We build small assembly cells that pick turned and moulded parts at close pitch, and our present grippers are too heavy for the arms.
We need a miniature pneumatic angular gripper: two swinging jaws that stand open without air and close to grip from outside.

1. Volume is 2,000 a year. It is a middle-priced product: cost matters, but reliable gripping comes first.
2. At 6 bar it closes with 64 N cm, both jaws together. It holds a 160 g part by friction alone (coefficient 0.2, safety factor 4), with finger pads 3 mm beyond the jaw ends.
3. Each jaw opens at least 8° from parallel and closes at least 1° past it.
4. Supply is one line of filtered air at 2 to 8 bar, through an M3 fitting in the rear face. The jaws open by themselves when the line is vented, up to 4 cycles a second. Dropping the part on loss of air is acceptable.
5. A gripped part stays within 0.15 mm of the centre line when a side load reverses.
6. Each jaw bears a static 20 N pull along the gripper, and a static moment of 0.4 N m about its swing axis.
7. It clamps in our 15 H8 split bores, in plates 10 mm thick, and is held by a 13 mm spanner from behind.
8. Our fingers fit the outer face of a jaw with two M3 screws, 3.5 and 9.5 mm from its end. They straddle its front 7 mm, which must be 6.5 mm wide.
9. Without fingers and fitting it is at most 65 mm long, 25 mm wide with the jaws open, and 55 g.
10. It works indoors at 5 to 60 °C, without greasing in service. No copper alloys, PTFE or silicone are allowed, grease included.

**Design reasoning**

## What 160 g asks of the jaws

Each finger must press with 0.16 × 9.81 × 4 / (2 × 0.2) = 15.7 N. I put the pivots 3 mm behind the housing's rim and the jaw ends 13.9 mm ahead of it, so the pads are 20 mm from the pivots and each jaw needs 31 N cm. The 64 N cm for the pair is the slightly harder demand, so it sizes the drive.

The other load cases are 8 bar with a 20 N pull on each jaw, 2 bar with all the springs to overcome, and the return stroke with no air.

## A cylinder inside the shank

The clamp bore fixes the shank at 15 mm. Putting the cylinder inside it keeps the gripper short and limits the piston. A 12 mm bore gives 11.3 N per bar: 68 N at 6 bar and 90 N at 8 bar. The wall is 1.5 mm, and its hoop stress at 8 bar is 0.8 × 6 / 1.5 = 3.2 MPa.

## Turning one push into two equal swings

The piston drives a wedge between the jaws' tails, which spreads the tails and closes the tips. Links would also work, but they need extra pinned joints, each with its own play.

With a friction coefficient of 0.15, each 22° ramp carries 1 / (2 × (sin 22° + 0.15 cos 22°)) = 0.97 of the piston's net force. Its lever about the pivot, after friction, is 7.4 mm with the jaws parallel. Both jaws together therefore see 14.5 mm, falling to 13.4 mm fully open.

| Choice | Option | Result |
|---|---|---|
| Bore | 10 mm | about 43 N cm at 6 bar: too weak |
| | **12 mm** | about 69 to 71 N cm |
| | 13 mm | only 1 mm of wall inside the clamp |
| Ramp | 15° | ample torque, but 5.7 mm of stroke and a quarter more force on the ramps |
| | **22°** | 3.8 mm of stroke, and about 5 N cm to spare with the jaws open |
| | 24° | 3.5 mm of stroke, but about 64 N cm with the jaws open: nothing to spare |
| | 35° | 2.3 mm of stroke, but about 42 N cm with the jaws open |
| Wedge | cone | touches each tail at a point, with several times the stress |
| | **flat ramps** | touch along a line |
| Jaw carrier | steel | about 18 g heavier, so over 55 g |
| | **acetal** | under 50 g in all |

Without friction or springs, 8 bar puts 90 / (2 sin 22°) = 120 N on a ramp. On a 2 mm tail radius and a 5.7 mm line, that is about 620 MPa of contact pressure. Both surfaces are therefore hardened and greased.

The wedge's 4.98 mm rod runs in a 5 H7 bore with 8.0 mm of bearing length. This rod centres both jaws. The 22° ramps take 0.34 mm more stroke than 24° would, so the cylinder is 0.5 mm longer for them; otherwise the rod would lose bearing length and the jaws their centring. In the smallest bore the rod's clearance lets the ramps move about 0.023 mm sideways, which is 0.023 × cos 22° × 20 / 8.0 = 0.05 mm at the pads. The widest H7 bore, 0.012 mm larger, makes that about 0.09 mm. At 60 °C the acetal bore outgrows the rod by another 5 × 93e-6 × 40 = 0.019 mm, which makes it about 0.13 mm.

## Getting home without air

A small coil spring between the jaws opens them and keeps the tails on the wedge. It can't be relied on to push the piston back against its lip seal, which I estimate drags 4 to 6 N. A second spring gives the piston 8 N at rest and 10 N when shut.

| At 6 bar | Jaws open | Jaws shut |
|---|---|---|
| Piston, less spring and 5 N drag | 55 N | 53 N |
| Times the lever | 74 N cm | 77 N cm |
| Less jaw spring and pin friction | about 69 N cm | about 71 N cm |

At 2 bar, 22.6 N of thrust faces up to 10 N of spring, 6 N of drag and 2 N from the jaw spring. About 4.6 N is left to finish the stroke.

The start needs the whole piston too. With a plain back, the air would act first on a 9.5 mm circle: 14 N at 2 bar, against up to 8 + 6 + 2 = 16 N of springs and drag. A slot across the piston's back, 2 mm wide and 0.5 mm deep, therefore leads the air to the rim at once. The full 22.6 N then starts the stroke, with 22.6 - 16 = 6.6 N to spare, at the cost of one more cut.

## A plastic carrier that must not squeeze the jaws

The acetal cap carries the jaws between two cheeks, with 0.03 mm of side play. From 20 to 60 °C it outgrows the steel by about 16 × 93e-6 × 40 = 0.06 mm. Its spigot therefore has 0.08 mm of clearance; a close fit would press the cheeks onto the jaws.

Two stainless thread bushes centre the cap instead. Each M2 screw draws its bush against the housing wall, so the clamping runs through steel and no thread is cut in plastic. Brass bushes are ruled out by the copper ban.

Full thrust plus two 20 N pulls is 130 N, or 65 N a screw. On a 1.8 mm² thread core that is 36 MPa in shear. The bush presses on the acetal with 65 / (4.5 × 2.7) = 5 MPa.

The pivot pins are the harder case. The ramp, the finger's reaction and the pull add up to at most 175 N on a pin. Over two cheeks of 2.3 mm and a 2.5 mm pin, that is 15 MPa.

## Pieces and how they are made

At 2,000 a year, bar stock and machining avoid the cost of moulds, and the fits need cutting anyway.

| Piece | Material | Process and what it asks |
|---|---|---|
| Housing | stainless steel 303 | turned and bored; seat and cylinder open to the front |
| Cap | acetal | turned; seats reamed before the slot is milled |
| Jaw, 2 | stainless steel 420 | milled from flat bar; tail hardened, plain sides ground |
| Wedge | bearing steel 100Cr6 | turned, milled, hardened; rod and ramps ground |
| Thread bush, 2 | stainless steel 303 | turned and tapped in one chucking |
| Piston | acetal | turned in one chucking; slot milled across the back |
| Springs, 2 | spring steel | coiled, blackened |
| Pivot pin, 2 | bearing steel 100Cr6 | bought needle roller, 2.5 × 11.8 |
| Lip seal | nitrile rubber | bought, 12 × 7 × 2.55 |
| Screw, 2 | stainless steel 304 | bought, M2 × 5 countersunk, locking patch |

## Built in view, then slid in

1. Press the bushes into the cap, with a gauge plate in the slot.
2. Slide in the wedge from the front, add the piston spring, and press on the piston with its seal.
3. Fit one jaw and its pin, the jaw spring, then the other jaw and pin. The housing wall later keeps the pins in.
4. Grease the cylinder, slide the cartridge in with the jaws' sides parallel to the spanner flats, and tighten both screws to 0.2 N m.

For service, two screws release the whole mechanism. A 1.5 mm hole behind each pin admits a punch. The only line is the air hose to the M3 port; there are no cables.

## Against the brief

| Need | Verdict |
|---|---|
| 1. Volume, cost | processes suit 2,000 a year; not costed |
| 2. 64 N cm, 160 g | not shown yet, as the margin is thin and rests on estimated friction and drag; to be tested: about 69 N cm at the open end. With 6 N of seal drag it is about 68 N cm, and with a friction of 0.17 as well about 64 N cm; beyond that it falls short, and the ramps must be made slimmer than 22°, with more stroke |
| 3. Swing | opening met: 9.25°; closing missed at 60 °C by the sums: 1.25° past parallel at nominal sizes, but 0.09 mm less piston travel would bring it down to 1°, and the 27.1 mm of acetal from the pivots to the wedge's seat in the piston outgrows the steel by 27.1 × 93e-6 × 40 = 0.10 mm. To win that growth back, the cap's sleeve must be shortened by 0.1 mm plus the tolerances, and the closing then tested |
| 4. Air, return, 4 cycles a second | port met; start at 2 bar met by the sums, 22.6 N against at most 16 N, but the seal's drag is an estimate; start and full travel at 2 bar, return and rate to be tested |
| 5. Centring | to be tested, also at 60 °C with the widest bore: 0.05 to 0.13 mm from rod clearance, plus flexing and making errors, which have only 0.02 mm left and must be worked out; if they take more, the bore needs a closer tolerance than H7 |
| 6. Static loads | to be tested: the pull and the grip at 8 bar together bring 15 MPa at the pins, where acetal may creep at 60 °C; the moment puts 400 / 7.6 = 53 N on one ramp, and so 53 × cos 22° = 49 N sideways on the rod and its acetal bearing |
| 7. Mounting | fit met, clamping torque to be tested: 12 mm of round shank ahead of 13 mm flats; to seat on the step, the split bore needs a chamfer that clears its 0.4 mm root radius, which the buyer has yet to confirm |
| 8. Fingers | met: the jaw's sides stand free for 8.2 mm when parallel and at least 7.1 mm when open |
| 9. Size, mass | met: 56.4 mm long, 22.2 mm wide open, under 50 g (housing 23.8, jaws 15, cap with pins, bushes and screws 6, piston with wedge and seal 4, springs 0.5) |
| 10. Environment | banned materials avoided; grease life and 60 °C running to be tested |

Weak spots, which stay open:

- The holder clamps round the working cylinder. A hard clamp could pinch it, so the clamping torque needs a test, and the buyer a limit for it.
- The pivots are greased but not sealed, and the slot is open to dust, so the test of grease life must include dust.
- The rear finger thread is only 4 mm deep, so its screw must be short; its length is to be settled with the buyer, to suit the fingers.

design.py (build123d, millimetres) builds the pieces and their assembly, and ends with product, the parts list, where each made piece names the folder of its shop programs. Its other words: bodies: what moves as one, the first standing still; joins: how the copies of a body hold; joints: a tree, each at 0 in the pose drawn; stops: copies that meet at the end of a range; followers: pushed along until they touch; springs: their two ends; order: each copy with the way it comes from, and how far; show: about six seconds of the product at work; stands: false if it is held, hung or bolted down; mounted: what a wall, door or bench holds; yearly: how many are made in a year; spec: the ratings, loads, sizes and flows of such a product; drives: what moves each axis; tools: tool points with their payload.

FILE: design.py
"""Micro angular gripper, size 12: single acting, normally open, with a clamping shank.

Air behind the piston drives a wedge between the tails of two jaws, whose tips close; two springs bring all back.
Y runs along the housing from the jaws to the port, with the housing's rim at y = 0. The jaws open along X.
"""
from math import asin, atan2, cos, hypot, pi, radians, sin, sqrt, tan

from build123d import *


# Housing
BODY_D, BODY_L = 18, 24
SHANK_D, HOUSING_L = 15, 42.3  # clamping shank 15 h8 (ISO 286)
EDGE, RIM_CHAMFER, SHOULDER_R = 0.2, 0.3, 0.4
FLATS_AF, FLAT_L = 13, 6.3  # for a 13 mm spanner (ISO 691)
SEAT_D, SEAT_L, LEAD_IN = 16, 22, 0.3  # seat of the cap
BORE_D, FLOOR_Y = 12, 35.5  # cylinder 12 H8, which ends ahead of the flats
BORE_LEAD, BORE_LEAD_ANGLE = 1.5, 20  # lets the seal's lip in
AIR_ROOM_D = 9.5  # spreads the air over the piston at rest, and takes the fitting's tip
PORT_D, PORT_PITCH, PORT_L, PORT_SINK = 3, 0.5, 3.5, 3.3  # air port M3 x 0.5 (ISO 261)
AXIS_Z = BODY_D / 2

# Countersunk screws M2 x 5 (JIS B 1111) in ISO 15065 countersinks. Two share the piston's thrust
SCREW_Y, SCREW_TURN = 7.1, 35
SCREW_D, SCREW_PITCH, SCREW_L, SCREW_NM = 2, 0.4, 5, 0.2  # thread, length and tightening torque
HEAD_D, HEAD_RIM = 4, 0.2
HEAD_H = HEAD_RIM + (HEAD_D - SCREW_D) / 2
CROSS_SPAN, CROSS_W, CROSS_DEPTH, CROSS_EYE = 2.4, 0.7, 1.2, 1.2
SCREW_HOLE_D, SCREW_SINK = 2.8, HEAD_D + 2 * HEAD_RIM

# Thread bushes. Each screw draws its bush up against the housing's wall, so the clamp is steel on steel
BUSH_D, BUSH_Z = 4.54, 4.1  # press fit in the cap; the inner end's distance from the axis
BUSH_SINK, BUSH_LEAD, BUSH_LEAD_ANGLE = SCREW_HOLE_D, 0.6, 20
BUSH_RELIEF_D, BUSH_RELIEF_L, BUSH_RELIEF_ANGLE = 2.2, 1, 118  # clears the thread's run-out under the screw's head
DOME_R = SEAT_D / 2  # the outer end lies on the wall
DOME_SPAN = SEAT_D - 0.01  # over both domes as pressed in: they centre the cap, and the screws can't spread its cheeks

# Jaws, as they stand when parallel
JAW_OPEN, JAW_SHUT = 9.25, -1.25  # degrees a jaw: 18.5 open in all, and the tips meet 2.5 past parallel
JAW_W, JAW_T, JAW_L = 8.1, 6.5, 12.7
JAW_INNER_X, TIP_Y = 0.4, -13.9
JAW_OUTER_X, SHOULDER_Y = JAW_INNER_X + JAW_W, TIP_Y + JAW_L
PIVOT_X, PIVOT_Y = 3, 3  # near the middle, where the cap's cheeks are thick
PIVOT_HOLE_D, PIVOT_SINK = 2.52, 3.1  # the jaw has 0.02 of play on its pin
NECK_X, NECK_R, KNEE_Y = 5.8, 1.3, 3.5
TAIL_X, TAIL_Y, TAIL_R = 4.5, 11, 2  # the round that rides on the wedge
FINGER_D, FINGER_PITCH = 3, 0.5  # finger threads M3 x 0.5 (ISO 261)
FINGER_FIRST, FINGER_SPACING = 3.5, 6
FINGER_SINK, FINGER_INNER_SINK = 3.5, 4.2
BLIND_THREAD, BLIND_DEPTH, DRILL_POINT = 4, 4.8, 140  # the rear thread
POCKET_FROM_TIP, POCKET_D, POCKET_SINK = 11, 5, 5.5  # seat of the jaw spring
POCKET_DEPTH = 2

# Pivot pins: needle rollers 2.5 x 11.8 (DIN 5402)
PIN_D, PIN_L, PIN_END_R = 2.5, 11.8, 0.3

# Cap, which carries the jaws and guides the wedge
CAP_D, CAP_L, CAP_CHAMFER, CAP_BLEND = 17.8, 5.7, 1.3, 0.3
SLOT_W = JAW_T + 0.03  # the jaws' side play
SLOT_END_Y = 16.6
SPIGOT_D, SPIGOT_L, SPIGOT_LEAD = SEAT_D - 0.08, 19.8, 0.5  # room for the acetal to grow at 60 C, so that jaws and rod stay free
VENT_AF = 14.8  # two flats let the air ahead of the piston out into the slot
PIN_SEAT_D, PIN_VENT_D = PIN_D - 0.02, 1.5  # press fit; the pin stops on the seat's floor, and the housing's wall shuts it in
PIN_MOUTH_Z, BUSH_MOUTH_Z, CAP_SINK_ANGLE = 6.4, 7.4, 60  # where the lead-in cones meet the seats
BUSH_SEAT_D, BUSH_FLOOR_Z = 4.5, BUSH_Z - 0.1  # the floor lies clear of the bush
SCREW_ROOM_D = 2.4  # for the screw's tip
GUIDE_D, GUIDE_MOUTH_D, GUIDE_MOUTH_ANGLE = 5, 6, 118  # bearing of the wedge's rod, 5 H7, and its lead-in
SLEEVE_D = 8  # lengthens that bearing, centres the piston spring and stops the piston

# Wedge: a head with two ramps on a guide rod
WEDGE_ANGLE, WEDGE_Y = 22, 11.2  # each ramp to the axis, and the tip's place at rest
WEDGE_D, WEDGE_L, WEDGE_T = 8, 4.5, 6.3
WEDGE_BACK_ANGLE, ROD_R = 30, 0.5  # the head's conical back leads its flats into the slot
ROD_D = GUIDE_D - 0.02  # ground running fit, which centres both jaws
STEM_HOLE_D, STEM_L, STEM_LEAD = 4, 5.2, 0.8  # the stem's end bears on the floor of its seat
STEM_D = STEM_HOLE_D + 0.04  # knurled press fit

# Piston and its lip seal 12 x 7 x 2.55
PISTON_D, LAND_L = BORE_D - 0.15, 1.5  # still free when the acetal is damp and at 60 C
NOSE_D, NOSE_L, STEM_SINK = SLEEVE_D, 0.8, 5.2  # the nose centres the spring
GROOVE_D, GROOVE_W = 7, 3
BACK_LAND_D = 11.7  # the seal is stretched over it
AIR_SLOT_W, AIR_SLOT_DEPTH = 2, 0.5  # leads the air to the piston's rim at rest, so that 2 bar can start it
GROOVE_Y = FLOOR_Y - LAND_L - GROOVE_W
PISTON_Y = GROOVE_Y - LAND_L
NOSE_Y = PISTON_Y - NOSE_L
SEAL_H, SEAL_BACK, SEAL_LIP, SEAL_HEEL = 2.55, 1.1, 0.5, 0.2
SEAL_SQUEEZE, SEAL_STRETCH = 0.09, 0.2  # 10% in all: light on the sliding lip, firm in the groove

# Springs
JAW_SPRING_D, JAW_SPRING_WIRE, JAW_SPRING_COILS, JAW_SPRING_FREE = 4.5, 0.35, 5, 10.5  # 1.3 N cm on a jaw in mid-swing
PISTON_SPRING_D, PISTON_SPRING_WIRE, PISTON_SPRING_COILS, PISTON_SPRING_FREE = 9.8, 0.65, 4, 23  # 8 to 10 N against the seal's drag

# Greased for life with lithium soap in synthetic oil, free of silicone, PTFE and copper
GREASE = "grease DIN 51825 KPHC2K-30"

# Ratings
WORKING_BAR, HIGHEST_BAR, CLOSING_SECONDS = 6, 8, 0.0018
NEWTONS_A_BAR = 0.1 * pi * BORE_D ** 2 / 4


def on_jaw(x, y, angle=JAW_OPEN):
    """Where a point of the right jaw lies when that jaw is opened by the angle."""
    u, v, a = x - PIVOT_X, y - PIVOT_Y, radians(angle)
    return PIVOT_X + u * cos(a) - v * sin(a), PIVOT_Y + u * sin(a) + v * cos(a)


def wedge_apex(angle):
    """The y at which the ramps would meet, when they touch the tails of jaws opened by the angle."""
    x, y = on_jaw(TAIL_X, TAIL_Y, angle)
    return y - (x * cos(radians(WEDGE_ANGLE)) - TAIL_R) / sin(radians(WEDGE_ANGLE))


def tail_tangent(x, y, side):
    """Where a flank from this point meets the tail's round, on its outer (1) or inner (-1) side."""
    lean = atan2(TAIL_X - x, TAIL_Y - y) + side * asin(TAIL_R / hypot(TAIL_X - x, TAIL_Y - y))
    return TAIL_X + side * TAIL_R * cos(lean), TAIL_Y - side * TAIL_R * sin(lean)


def lead_in_d(seat_d, mouth_z):
    """The width of a seat's lead-in cone at the height of the spigot's crown."""
    return seat_d + (SPIGOT_D - 2 * mouth_z) * tan(radians(CAP_SINK_ANGLE / 2))


RAMP = tan(radians(WEDGE_ANGLE))
STROKE = round(wedge_apex(JAW_OPEN) - wedge_apex(JAW_SHUT), 2)
SLEEVE_Y = NOSE_Y - STROKE
ROD_FROM, ROD_TO = WEDGE_L + (WEDGE_D - ROD_D) / 2 * tan(radians(WEDGE_BACK_ANGLE)), NOSE_Y - WEDGE_Y  # from the wedge's tip
DOME_EDGE_Z = sqrt(DOME_R ** 2 - (BUSH_D / 2) ** 2)
BUSH_END_D = BUSH_D - 2 * BUSH_LEAD * tan(radians(BUSH_LEAD_ANGLE))
WEDGE_TIP_W = 2 * RAMP * (WEDGE_Y - wedge_apex(JAW_OPEN))
BORE_MOUTH_D = BORE_D + 2 * BORE_LEAD * tan(radians(BORE_LEAD_ANGLE))
FINGER_YS = (TIP_Y + FINGER_FIRST, TIP_Y + FINGER_FIRST + FINGER_SPACING)
POCKET_Y = TIP_Y + POCKET_FROM_TIP
JAW_SPRING_Y = on_jaw(JAW_INNER_X + POCKET_DEPTH / 2, POCKET_Y)[1]
JAW_SPRING_L = 2 * on_jaw(JAW_INNER_X + POCKET_DEPTH, POCKET_Y + (JAW_SPRING_D - JAW_SPRING_WIRE) / 2)[0]
PISTON_SPRING_L = PISTON_Y - SPIGOT_L


def screw_places(diameter):
    return [Plane((0, SCREW_Y, side * diameter / 2), z_dir=(0, 0, side)) for side in (1, -1)]


def make_housing():
    with BuildPart() as housing:
        with BuildSketch() as section:
            Polygon((SEAT_D / 2 + LEAD_IN, 0), (BODY_D / 2 - RIM_CHAMFER, 0), (BODY_D / 2, RIM_CHAMFER),
                    (BODY_D / 2, BODY_L - EDGE), (BODY_D / 2 - EDGE, BODY_L), (SHANK_D / 2, BODY_L),
                    (SHANK_D / 2, HOUSING_L - EDGE), (SHANK_D / 2 - EDGE, HOUSING_L), (0, HOUSING_L),
                    (0, HOUSING_L - PORT_L), (AIR_ROOM_D / 2, HOUSING_L - PORT_L), (AIR_ROOM_D / 2, FLOOR_Y),
                    (BORE_D / 2, FLOOR_Y), (BORE_D / 2, SEAT_L + BORE_LEAD), (BORE_MOUTH_D / 2, SEAT_L),
                    (SEAT_D / 2, SEAT_L), (SEAT_D / 2, LEAD_IN), align=None)
            fillet(section.vertices().sort_by_distance((SHANK_D / 2, BODY_L))[0], SHOULDER_R)
        revolve(axis=Axis.Y)
        # Spanner flats
        with BuildSketch(Plane.XZ.offset(-HOUSING_L)):
            Rectangle(BODY_D, BODY_D)
            Rectangle(BODY_D, FLATS_AF, mode=Mode.SUBTRACT)
        extrude(amount=FLAT_L, mode=Mode.SUBTRACT)
        # Air port
        with Locations(Plane((0, HOUSING_L, 0), z_dir=(0, 1, 0))):
            CounterSinkHole(PORT_D / 2, PORT_SINK / 2, PORT_L, 90)
        # Countersinks of the screws
        with Locations(*screw_places(BODY_D)):
            CounterSinkHole(SCREW_HOLE_D / 2, SCREW_SINK / 2, SCREW_L, 90)
    return housing.part


def make_cap():
    with BuildPart() as cap:
        with BuildSketch() as section:
            Polygon((0, -CAP_L), (CAP_D / 2 - CAP_CHAMFER, -CAP_L), (CAP_D / 2, CAP_CHAMFER - CAP_L), (CAP_D / 2, 0),
                    (SPIGOT_D / 2, 0), (SPIGOT_D / 2, SPIGOT_L - SPIGOT_LEAD), (SPIGOT_D / 2 - SPIGOT_LEAD, SPIGOT_L),
                    (SLEEVE_D / 2, SPIGOT_L), (SLEEVE_D / 2, SLEEVE_Y - LEAD_IN), (SLEEVE_D / 2 - LEAD_IN, SLEEVE_Y),
                    (0, SLEEVE_Y), align=None)
            fillet([v for v in section.vertices() if v.Y < -CAP_CHAMFER and v.X > CAP_CHAMFER], CAP_BLEND)
        revolve(axis=Axis.Y)
        # Jaw slot
        with BuildSketch(Plane.XZ.offset(-SLOT_END_Y)):
            Rectangle(BODY_D, SLOT_W)
        extrude(amount=SLOT_END_Y + CAP_L, mode=Mode.SUBTRACT)
        # Bearing of the wedge's rod
        with Locations(Plane.XZ.offset(-SLOT_END_Y)):
            CounterSinkHole(GUIDE_D / 2, GUIDE_MOUTH_D / 2, SLEEVE_Y - SLOT_END_Y, GUIDE_MOUTH_ANGLE)
        # Vent flats
        with BuildSketch(Plane.XZ.offset(-SPIGOT_L)):
            Rectangle(BODY_D, SLOT_W)
            Rectangle(VENT_AF, SLOT_W, mode=Mode.SUBTRACT)
        extrude(amount=SPIGOT_L - SLOT_END_Y, mode=Mode.SUBTRACT)
        # Pin seats, in line through one cheek and into the other
        with Locations(*[(side * PIVOT_X, PIVOT_Y, SPIGOT_D / 2) for side in (1, -1)]):
            CounterSinkHole(PIN_SEAT_D / 2, lead_in_d(PIN_SEAT_D, PIN_MOUTH_Z) / 2, (SPIGOT_D + PIN_L) / 2, CAP_SINK_ANGLE)
            Hole(PIN_VENT_D / 2)
        # Seats of the thread bushes
        with Locations(*screw_places(SPIGOT_D)):
            CounterSinkHole(BUSH_SEAT_D / 2, lead_in_d(BUSH_SEAT_D, BUSH_MOUTH_Z) / 2, SPIGOT_D / 2 - BUSH_FLOOR_Z, CAP_SINK_ANGLE)
            Hole(SCREW_ROOM_D / 2, SPIGOT_D / 2)
    return cap.part


def make_thread_bush():
    """The centre of its dome is the origin."""
    with BuildPart() as bush:
        with BuildSketch(Plane.XZ):
            with BuildLine():
                Polyline((0, DOME_R), (0, BUSH_Z), (BUSH_END_D / 2, BUSH_Z), (BUSH_D / 2, BUSH_Z + BUSH_LEAD), (BUSH_D / 2, DOME_EDGE_Z))
                RadiusArc((0, DOME_R), (BUSH_D / 2, DOME_EDGE_Z), DOME_R)
            make_face()
        revolve(axis=Axis.Z)
        with Locations((0, 0, DOME_R)):
            CounterSinkHole(BUSH_RELIEF_D / 2, BUSH_SINK / 2, BUSH_RELIEF_L, 90)
        with Locations((0, 0, DOME_R - BUSH_RELIEF_L)):
            CounterSinkHole(SCREW_D / 2, BUSH_RELIEF_D / 2, DOME_R, BUSH_RELIEF_ANGLE)
    return bush.part


def jaw_outline(neck_r=NECK_R):
    """The jaw seen along its pivot, which is the origin."""
    inner, outer = tail_tangent(JAW_INNER_X, KNEE_Y, -1), tail_tangent(NECK_X, SHOULDER_Y, 1)
    with BuildSketch() as outline:
        with BuildLine():
            Polyline(inner, (JAW_INNER_X, KNEE_Y), (JAW_INNER_X, TIP_Y), (JAW_OUTER_X, TIP_Y), (JAW_OUTER_X, SHOULDER_Y),
                     (NECK_X, SHOULDER_Y), outer)
            ThreePointArc(outer, (TAIL_X, TAIL_Y + TAIL_R), inner)
        make_face()
        if neck_r:
            fillet(outline.vertices().sort_by_distance((NECK_X, SHOULDER_Y))[0], neck_r)
        fillet([v for v in outline.vertices() if v.Y < TIP_Y + EDGE or v.X > JAW_OUTER_X - EDGE], EDGE)
    return Pos(-PIVOT_X, -PIVOT_Y) * outline.sketch


def make_jaw():
    outline = jaw_outline()
    outer = lambda y: Plane((JAW_OUTER_X - PIVOT_X, y - PIVOT_Y, 0), z_dir=(1, 0, 0))
    inner = lambda y: Plane((JAW_INNER_X - PIVOT_X, y - PIVOT_Y, 0), z_dir=(-1, 0, 0))
    core_r = (FINGER_D - FINGER_PITCH) / 2
    with BuildPart() as jaw:
        extrude(outline, amount=JAW_T / 2, both=True)
        chamfer(jaw.faces().filter_by(Axis.Z).edges(), EDGE)
        # Pivot
        with Locations(Plane.XY.offset(JAW_T / 2), Plane.YX.offset(JAW_T / 2)):
            CounterSinkHole(PIVOT_HOLE_D / 2, PIVOT_SINK / 2, JAW_T, 90)
        # Front finger thread, right through
        with Locations(outer(FINGER_YS[0])):
            CounterSinkHole(FINGER_D / 2, FINGER_SINK / 2, JAW_W, 90)
        with Locations(inner(FINGER_YS[0])):
            CounterSinkHole(FINGER_D / 2, FINGER_INNER_SINK / 2, JAW_W, 90)
        # Rear finger thread, blind
        with Locations(outer(FINGER_YS[1])):
            CounterSinkHole(FINGER_D / 2, FINGER_SINK / 2, BLIND_THREAD, 90)
            Hole(core_r, BLIND_DEPTH)
        with Locations(outer(FINGER_YS[1]).offset(-BLIND_DEPTH)):
            Cone(0, core_r, core_r / tan(radians(DRILL_POINT / 2)), align=(Align.CENTER, Align.CENTER, Align.MAX), mode=Mode.SUBTRACT)
        # Spring pocket
        with Locations(inner(POCKET_Y)):
            Hole(POCKET_D / 2, POCKET_DEPTH)
        chamfer(jaw.edges(Select.LAST).filter_by(GeomType.CIRCLE).sort_by(Axis.X)[0], (POCKET_SINK - POCKET_D) / 2)
    return jaw.part


def make_wedge():
    """Its tip is the origin."""
    end = ROD_TO + STEM_L
    with BuildPart() as wedge:
        with BuildSketch() as section:
            Polygon((0, 0), (WEDGE_D / 2, 0), (WEDGE_D / 2, WEDGE_L), (ROD_D / 2, ROD_FROM), (ROD_D / 2, ROD_TO),
                    (STEM_D / 2, ROD_TO + (ROD_D - STEM_D) / 2), (STEM_D / 2, end - STEM_LEAD), (STEM_D / 2 - LEAD_IN, end),
                    (0, end), align=None)
            fillet(section.vertices().sort_by_distance((ROD_D / 2, ROD_FROM))[0], ROD_R)
        revolve(axis=Axis.Y)
        # Two ramps, and two flats that clock it in the cap's slot
        with BuildSketch():
            tip, base = WEDGE_TIP_W / 2, WEDGE_TIP_W / 2 + RAMP * end
            Polygon((-tip, 0), (tip, 0), (base, end), (-base, end), align=None)
        extrude(amount=WEDGE_T / 2, both=True, mode=Mode.INTERSECT)
    return wedge.part


def make_piston():
    """The end of its nose is the origin."""
    front, groove, back = PISTON_Y - NOSE_Y, GROOVE_Y - NOSE_Y, FLOOR_Y - NOSE_Y
    with BuildPart() as piston:
        with BuildSketch():
            Polygon((0, 0), (NOSE_D / 2 - LEAD_IN, 0), (NOSE_D / 2, LEAD_IN), (NOSE_D / 2, front),
                    (PISTON_D / 2 - EDGE, front), (PISTON_D / 2, front + EDGE), (PISTON_D / 2, groove),
                    (GROOVE_D / 2, groove), (GROOVE_D / 2, groove + GROOVE_W), (BACK_LAND_D / 2, groove + GROOVE_W),
                    (BACK_LAND_D / 2, back - STEM_LEAD), (BACK_LAND_D / 2 - LEAD_IN, back), (0, back), align=None)
        revolve(axis=Axis.Y)
        # Seat of the wedge's stem
        with Locations(Plane.XZ):
            CounterSinkHole(STEM_HOLE_D / 2, STEM_SINK / 2, STEM_L, 90)
        # Air slot across the back
        with BuildSketch(Plane.XZ.offset(-back)):
            Rectangle(BORE_D, AIR_SLOT_W)
        extrude(amount=AIR_SLOT_DEPTH, mode=Mode.SUBTRACT)
    return piston.part


def make_lip_seal():
    """A U-cup with its back at the origin; its lips stand as they do before fitting, and press on bore and groove."""
    root, heel = GROOVE_D / 2, BORE_D / 2 - SEAL_HEEL
    inner_lip, lip = root - SEAL_STRETCH, BORE_D / 2 + SEAL_SQUEEZE
    with BuildPart() as seal:
        with BuildSketch():
            Polygon((root, 0), (heel, 0), (heel, SEAL_BACK), (lip, SEAL_H - SEAL_HEEL), (lip, SEAL_H), (lip - SEAL_LIP, SEAL_H),
                    (heel - 1.5 * SEAL_LIP, SEAL_BACK), (root + 1.5 * SEAL_LIP, SEAL_BACK), (inner_lip + SEAL_LIP, SEAL_H),
                    (inner_lip, SEAL_H), (root, SEAL_BACK), align=None)
        revolve(axis=Axis.Y)
    return seal.part


def make_pivot_pin():
    with BuildPart() as pin:
        Cylinder(PIN_D / 2, PIN_L)
        fillet(pin.edges().filter_by(GeomType.CIRCLE), PIN_END_R)
    return pin.part


def make_screw():
    """The top of its head is the origin."""
    with BuildPart() as screw:
        with BuildSketch(Plane.XZ):
            Polygon((0, -SCREW_L), (SCREW_D / 2 - EDGE, -SCREW_L), (SCREW_D / 2, EDGE - SCREW_L), (SCREW_D / 2, -HEAD_H),
                    (HEAD_D / 2, -HEAD_RIM), (HEAD_D / 2, 0), (0, 0), align=None)
        revolve(axis=Axis.Z)
        fillet(screw.edges().sort_by(Axis.Z)[-1], HEAD_RIM / 2)
        # Cross recess
        for plane in (Plane.XZ, Plane.YZ):
            with BuildSketch(plane):
                Polygon((-CROSS_W / 2, -CROSS_DEPTH), (CROSS_W / 2, -CROSS_DEPTH), (CROSS_SPAN / 2, 0), (-CROSS_SPAN / 2, 0), align=None)
            extrude(amount=CROSS_W / 2, both=True, mode=Mode.SUBTRACT)
        with BuildSketch():
            Rectangle(CROSS_EYE, CROSS_EYE, rotation=45)
        extrude(amount=-CROSS_DEPTH, taper=10, mode=Mode.SUBTRACT)
    return screw.part


def coil_room(outer, wire, length):
    with BuildPart() as spring:
        with BuildSketch():
            Circle(outer / 2)
            Circle(outer / 2 - wire, mode=Mode.SUBTRACT)
        extrude(amount=length)
    return spring.part


def make_jaw_spring():
    return coil_room(JAW_SPRING_D, JAW_SPRING_WIRE, JAW_SPRING_L)


def make_piston_spring():
    return coil_room(PISTON_SPRING_D, PISTON_SPRING_WIRE, PISTON_SPRING_L)


if __name__ == "__main__":
    jaw, pin, bush, screw = make_jaw(), make_pivot_pin(), make_thread_bush(), make_screw()
    assembly = Compound(children=[
        Location((0, 0, AXIS_Z)) * make_housing(),  # Housing-1
        Location((0, 0, AXIS_Z)) * make_cap(),  # Cap-1
        Location((PIVOT_X, PIVOT_Y, AXIS_Z), (0, 0, JAW_OPEN)) * jaw,  # Jaw-1
        Location((-PIVOT_X, PIVOT_Y, AXIS_Z), (0, 180, JAW_OPEN)) * jaw,  # Jaw-2
        Location((PIVOT_X, PIVOT_Y, AXIS_Z)) * pin,  # Pivot pin-1
        Location((-PIVOT_X, PIVOT_Y, AXIS_Z)) * pin,  # Pivot pin-2
        Location((-JAW_SPRING_L / 2, JAW_SPRING_Y, AXIS_Z), (0, 90, 0)) * make_jaw_spring(),  # Jaw spring-1
        Location((0, WEDGE_Y, AXIS_Z)) * make_wedge(),  # Wedge-1
        Location((0, NOSE_Y, AXIS_Z)) * make_piston(),  # Piston-1
        Location((0, GROOVE_Y, AXIS_Z)) * make_lip_seal(),  # Lip seal-1
        Location((0, SPIGOT_L, AXIS_Z), (-90, 0, 0)) * make_piston_spring(),  # Piston spring-1
        Location((0, SCREW_Y, AXIS_Z)) * bush,  # Thread bush-1
        Location((0, SCREW_Y, AXIS_Z), (180, 0, 0)) * bush,  # Thread bush-2
        Location((0, SCREW_Y, BODY_D), (0, 0, SCREW_TURN)) * screw,  # Screw-1
        Location((0, SCREW_Y, 0), (180, 0, SCREW_TURN)) * screw,  # Screw-2
    ])

GRIP_X, GRIP_Y = on_jaw(JAW_OUTER_X, sum(FINGER_YS) / 2)
SWING = JAW_OPEN - JAW_SHUT
BUSH_NOTE = f"press to the ram's stop, set for {DOME_SPAN:g} over both domes, with a {SLOT_W:g} gauge plate in the slot"

product = {
    "name": "Pneumatic micro angular gripper, size 12, normally open, with clamping shank",
    "yearly": 2000,
    "pieces": {
        "Housing": {"folder": "housing", "material": "stainless steel 303", "finish": "polished stainless steel"},
        "Cap": {"folder": "cap", "material": "acetal (POM)", "finish": "#0091d4 plastic"},
        "Jaw": {"folder": "jaw", "material": "stainless steel 420", "finish": "stainless steel"},
        "Wedge": {"folder": "wedge", "material": "bearing steel 100Cr6", "finish": "steel"},
        "Thread bush": {"folder": "thread_bush", "material": "stainless steel 303", "finish": "stainless steel"},
        "Piston": {"folder": "piston", "material": "acetal (POM)", "finish": "white plastic"},
        "Jaw spring": {"folder": "jaw_spring", "material": "spring steel", "finish": "blackened steel"},
        "Piston spring": {"folder": "piston_spring", "material": "spring steel", "finish": "blackened steel"},
        "Pivot pin": {"bought": "needle roller DIN 5402 2.5 x 11.8 G2, hardened and ground, 60 HRC", "material": "bearing steel 100Cr6",
                      "finish": "steel", "grams": 0.45},
        "Lip seal": {"bought": "pneumatic piston lip seal 12 x 7 x 2.55, U-cup, NBR 80 Shore A, 12 bar", "material": "rubber NBR",
                     "finish": "black rubber", "grams": 0.17},
        "Screw": {"bought": "countersunk screw JIS B 1111 M2x5, cross recess, stainless A2, with locking patch", "material": "stainless steel 304",
                  "finish": "stainless steel", "grams": 0.14,
                  "threads": [{"male": True, "d": SCREW_D, "pitch": SCREW_PITCH, "from": [0, 0, -HEAD_H], "to": [0, 0, -SCREW_L]}]},
    },
    "bodies": {
        "housing": ["Housing-1", "Cap-1", "Pivot pin-1", "Pivot pin-2", "Thread bush-1", "Thread bush-2", "Screw-1", "Screw-2"],
        "piston": ["Piston-1", "Wedge-1", "Lip seal-1"],
        "right jaw": ["Jaw-1"],
        "left jaw": ["Jaw-2"],
    },
    "joins": [["Pivot pin-1", "Cap-1", "press"], ["Pivot pin-2", "Cap-1", "press"], ["Wedge-1", "Piston-1", "press"],
              ["Thread bush-1", "Cap-1", "press"], ["Thread bush-2", "Cap-1", "press"]],
    "joints": [
        {"name": "piston", "type": "slide", "on": "housing", "moves": "piston", "at": [0, PISTON_Y, AXIS_Z], "axis": [0, -1, 0],
         "range": [0, STROKE]},
        {"name": "right jaw", "type": "hinge", "on": "housing", "moves": "right jaw", "at": [PIVOT_X, PIVOT_Y, AXIS_Z],
         "axis": [0, 0, -1], "range": [0, SWING]},
        {"name": "left jaw", "type": "hinge", "on": "housing", "moves": "left jaw", "at": [-PIVOT_X, PIVOT_Y, AXIS_Z],
         "axis": [0, 0, 1], "range": [0, SWING]},
    ],
    "followers": [{"joint": "right jaw", "between": ["Jaw-1", "Wedge-1"], "toward": -1},
                  {"joint": "left jaw", "between": ["Jaw-2", "Wedge-1"], "toward": -1}],
    # With nothing between them, the jaw tips meet just as the piston reaches the cap
    "stops": [{"joint": "piston", "at": 0, "between": ["Piston-1", "Housing-1"]},
              {"joint": "piston", "at": STROKE, "between": ["Piston-1", "Cap-1"]}],
    "springs": [
        {"copy": "Jaw spring-1", "from": ["left jaw", [-JAW_SPRING_L / 2, JAW_SPRING_Y, AXIS_Z]],
         "to": ["right jaw", [JAW_SPRING_L / 2, JAW_SPRING_Y, AXIS_Z]]},
        {"copy": "Piston spring-1", "from": ["housing", [0, SPIGOT_L, AXIS_Z]], "to": ["piston", [0, PISTON_Y, AXIS_Z]]},
    ],
    # Supply: air at 2 to 8 bar from the machine's 3/2 valve, through the M3 port. There is no rail, sensor or cable.
    "drives": [{"joint": "piston", "by": ["Housing-1", "Piston-1"], "rated": round(WORKING_BAR * NEWTONS_A_BAR, 1),
                "peak": round(HIGHEST_BAR * NEWTONS_A_BAR, 1), "speed": round(STROKE / CLOSING_SECONDS, -2), "brake": False}],
    "tools": [{"on": "Jaw-1", "at": [GRIP_X, GRIP_Y, AXIS_Z], "payload_kg": 0.16}],
    "order": [
        {"put": ["Housing-1"]},
        {"group": "piston", "steps": [
            {"put": ["Piston-1"]},
            {"put": ["Lip seal-1"], "from": [0, 1, 0], "travel": 10, "note": f"{GREASE} in the groove and on both lips"}]},
        # The whole mechanism is built on the cap, in view
        {"group": "cartridge", "steps": [
            {"put": ["Cap-1"]},
            {"put": ["Thread bush-1"], "from": [0, 0, 1], "travel": 8, "note": BUSH_NOTE},
            {"put": ["Thread bush-2"], "from": [0, 0, -1], "travel": 8, "note": BUSH_NOTE},
            {"put": ["Wedge-1"], "from": [0, -1, 0], "travel": 42, "note": f"{GREASE} on rod and ramps; flats between the cheeks"},
            {"put": ["Piston spring-1"], "from": [0, 1, 0], "travel": 16},
            {"put": ["@piston"], "from": [0, 1, 0], "travel": 10, "note": "press home, with the wedge's tip on an anvil"},
            {"put": ["Jaw-1"], "from": [1, 0, 0], "travel": 15, "note": f"{GREASE} on tail and sides, and in the pivot"},
            {"put": ["Pivot pin-1"], "from": [0, 0, 1], "travel": 18, "note": "press to the floor, with a feeler beside the jaw"},
            {"put": ["Jaw spring-1"], "from": [-1, 0, 0], "travel": 18},
            {"put": ["Jaw-2"], "from": [-1, 0, 0], "travel": 15, "note": f"{GREASE} on tail and sides, and in the pivot"},
            {"put": ["Pivot pin-2"], "from": [0, 0, 1], "travel": 18, "note": "press to the floor, with a feeler beside the jaw"}]},
        {"put": ["@cartridge"], "from": [0, -1, 0], "travel": 40,
         "note": f"{GREASE} in the cylinder; the jaws' sides parallel to the spanner flats, which brings the bushes under the holes"},
        {"put": ["Screw-1"], "from": [0, 0, 1], "travel": 10, "note": f"tighten to {SCREW_NM} N m"},
        {"put": ["Screw-2"], "from": [0, 0, -1], "travel": 10, "note": f"tighten to {SCREW_NM} N m"},
    ],
    "show": [{"move": {"piston": STROKE}, "seconds": 1.5}, {"move": {"piston": 0}, "seconds": 1.5},
             {"move": {"piston": STROKE}, "seconds": 0.6}, {"move": {"piston": 0}, "seconds": 0.9},
             {"move": {"piston": STROKE}, "seconds": 0.6}, {"move": {"piston": 0}, "seconds": 0.9}],
    "stands": False,
    "mounted": ["Housing-1"],
    "spec": {
        "grams": 49,
        "mates": [["Housing-1", "M3"], ["Jaw-1", "M3"], ["Jaw-2", "M3"]],
        # 64 N cm is asked of both jaws together; they give about 69 after springs, seal drag and the friction of the greased ramps (0.15)
        "work": [{"drive": "piston", "by": "fluid", "out": jaw_joint, "travel": SWING, "newtons": 320,
                  "rated": round(WORKING_BAR * NEWTONS_A_BAR, 1)} for jaw_joint in ("right jaw", "left jaw")],
        "loads": [{"in": "Housing-1", "bar": HIGHEST_BAR},
                  {"on": "Jaw-1", "newtons": 20, "way": [0, -1, 0], "at": [GRIP_X, GRIP_Y, AXIS_Z]},
                  {"joint": "right jaw", "newton_metres": 0.4}],
        # Air comes and goes by the one port; "out" is the room behind the piston
        "flows": [{"of": "air", "bar": HIGHEST_BAR, "in": [0, HOUSING_L - 1, AXIS_Z], "out": [0, FLOOR_Y + 1, AXIS_Z],
                   "bore": PORT_D - PORT_PITCH}],
    },
}
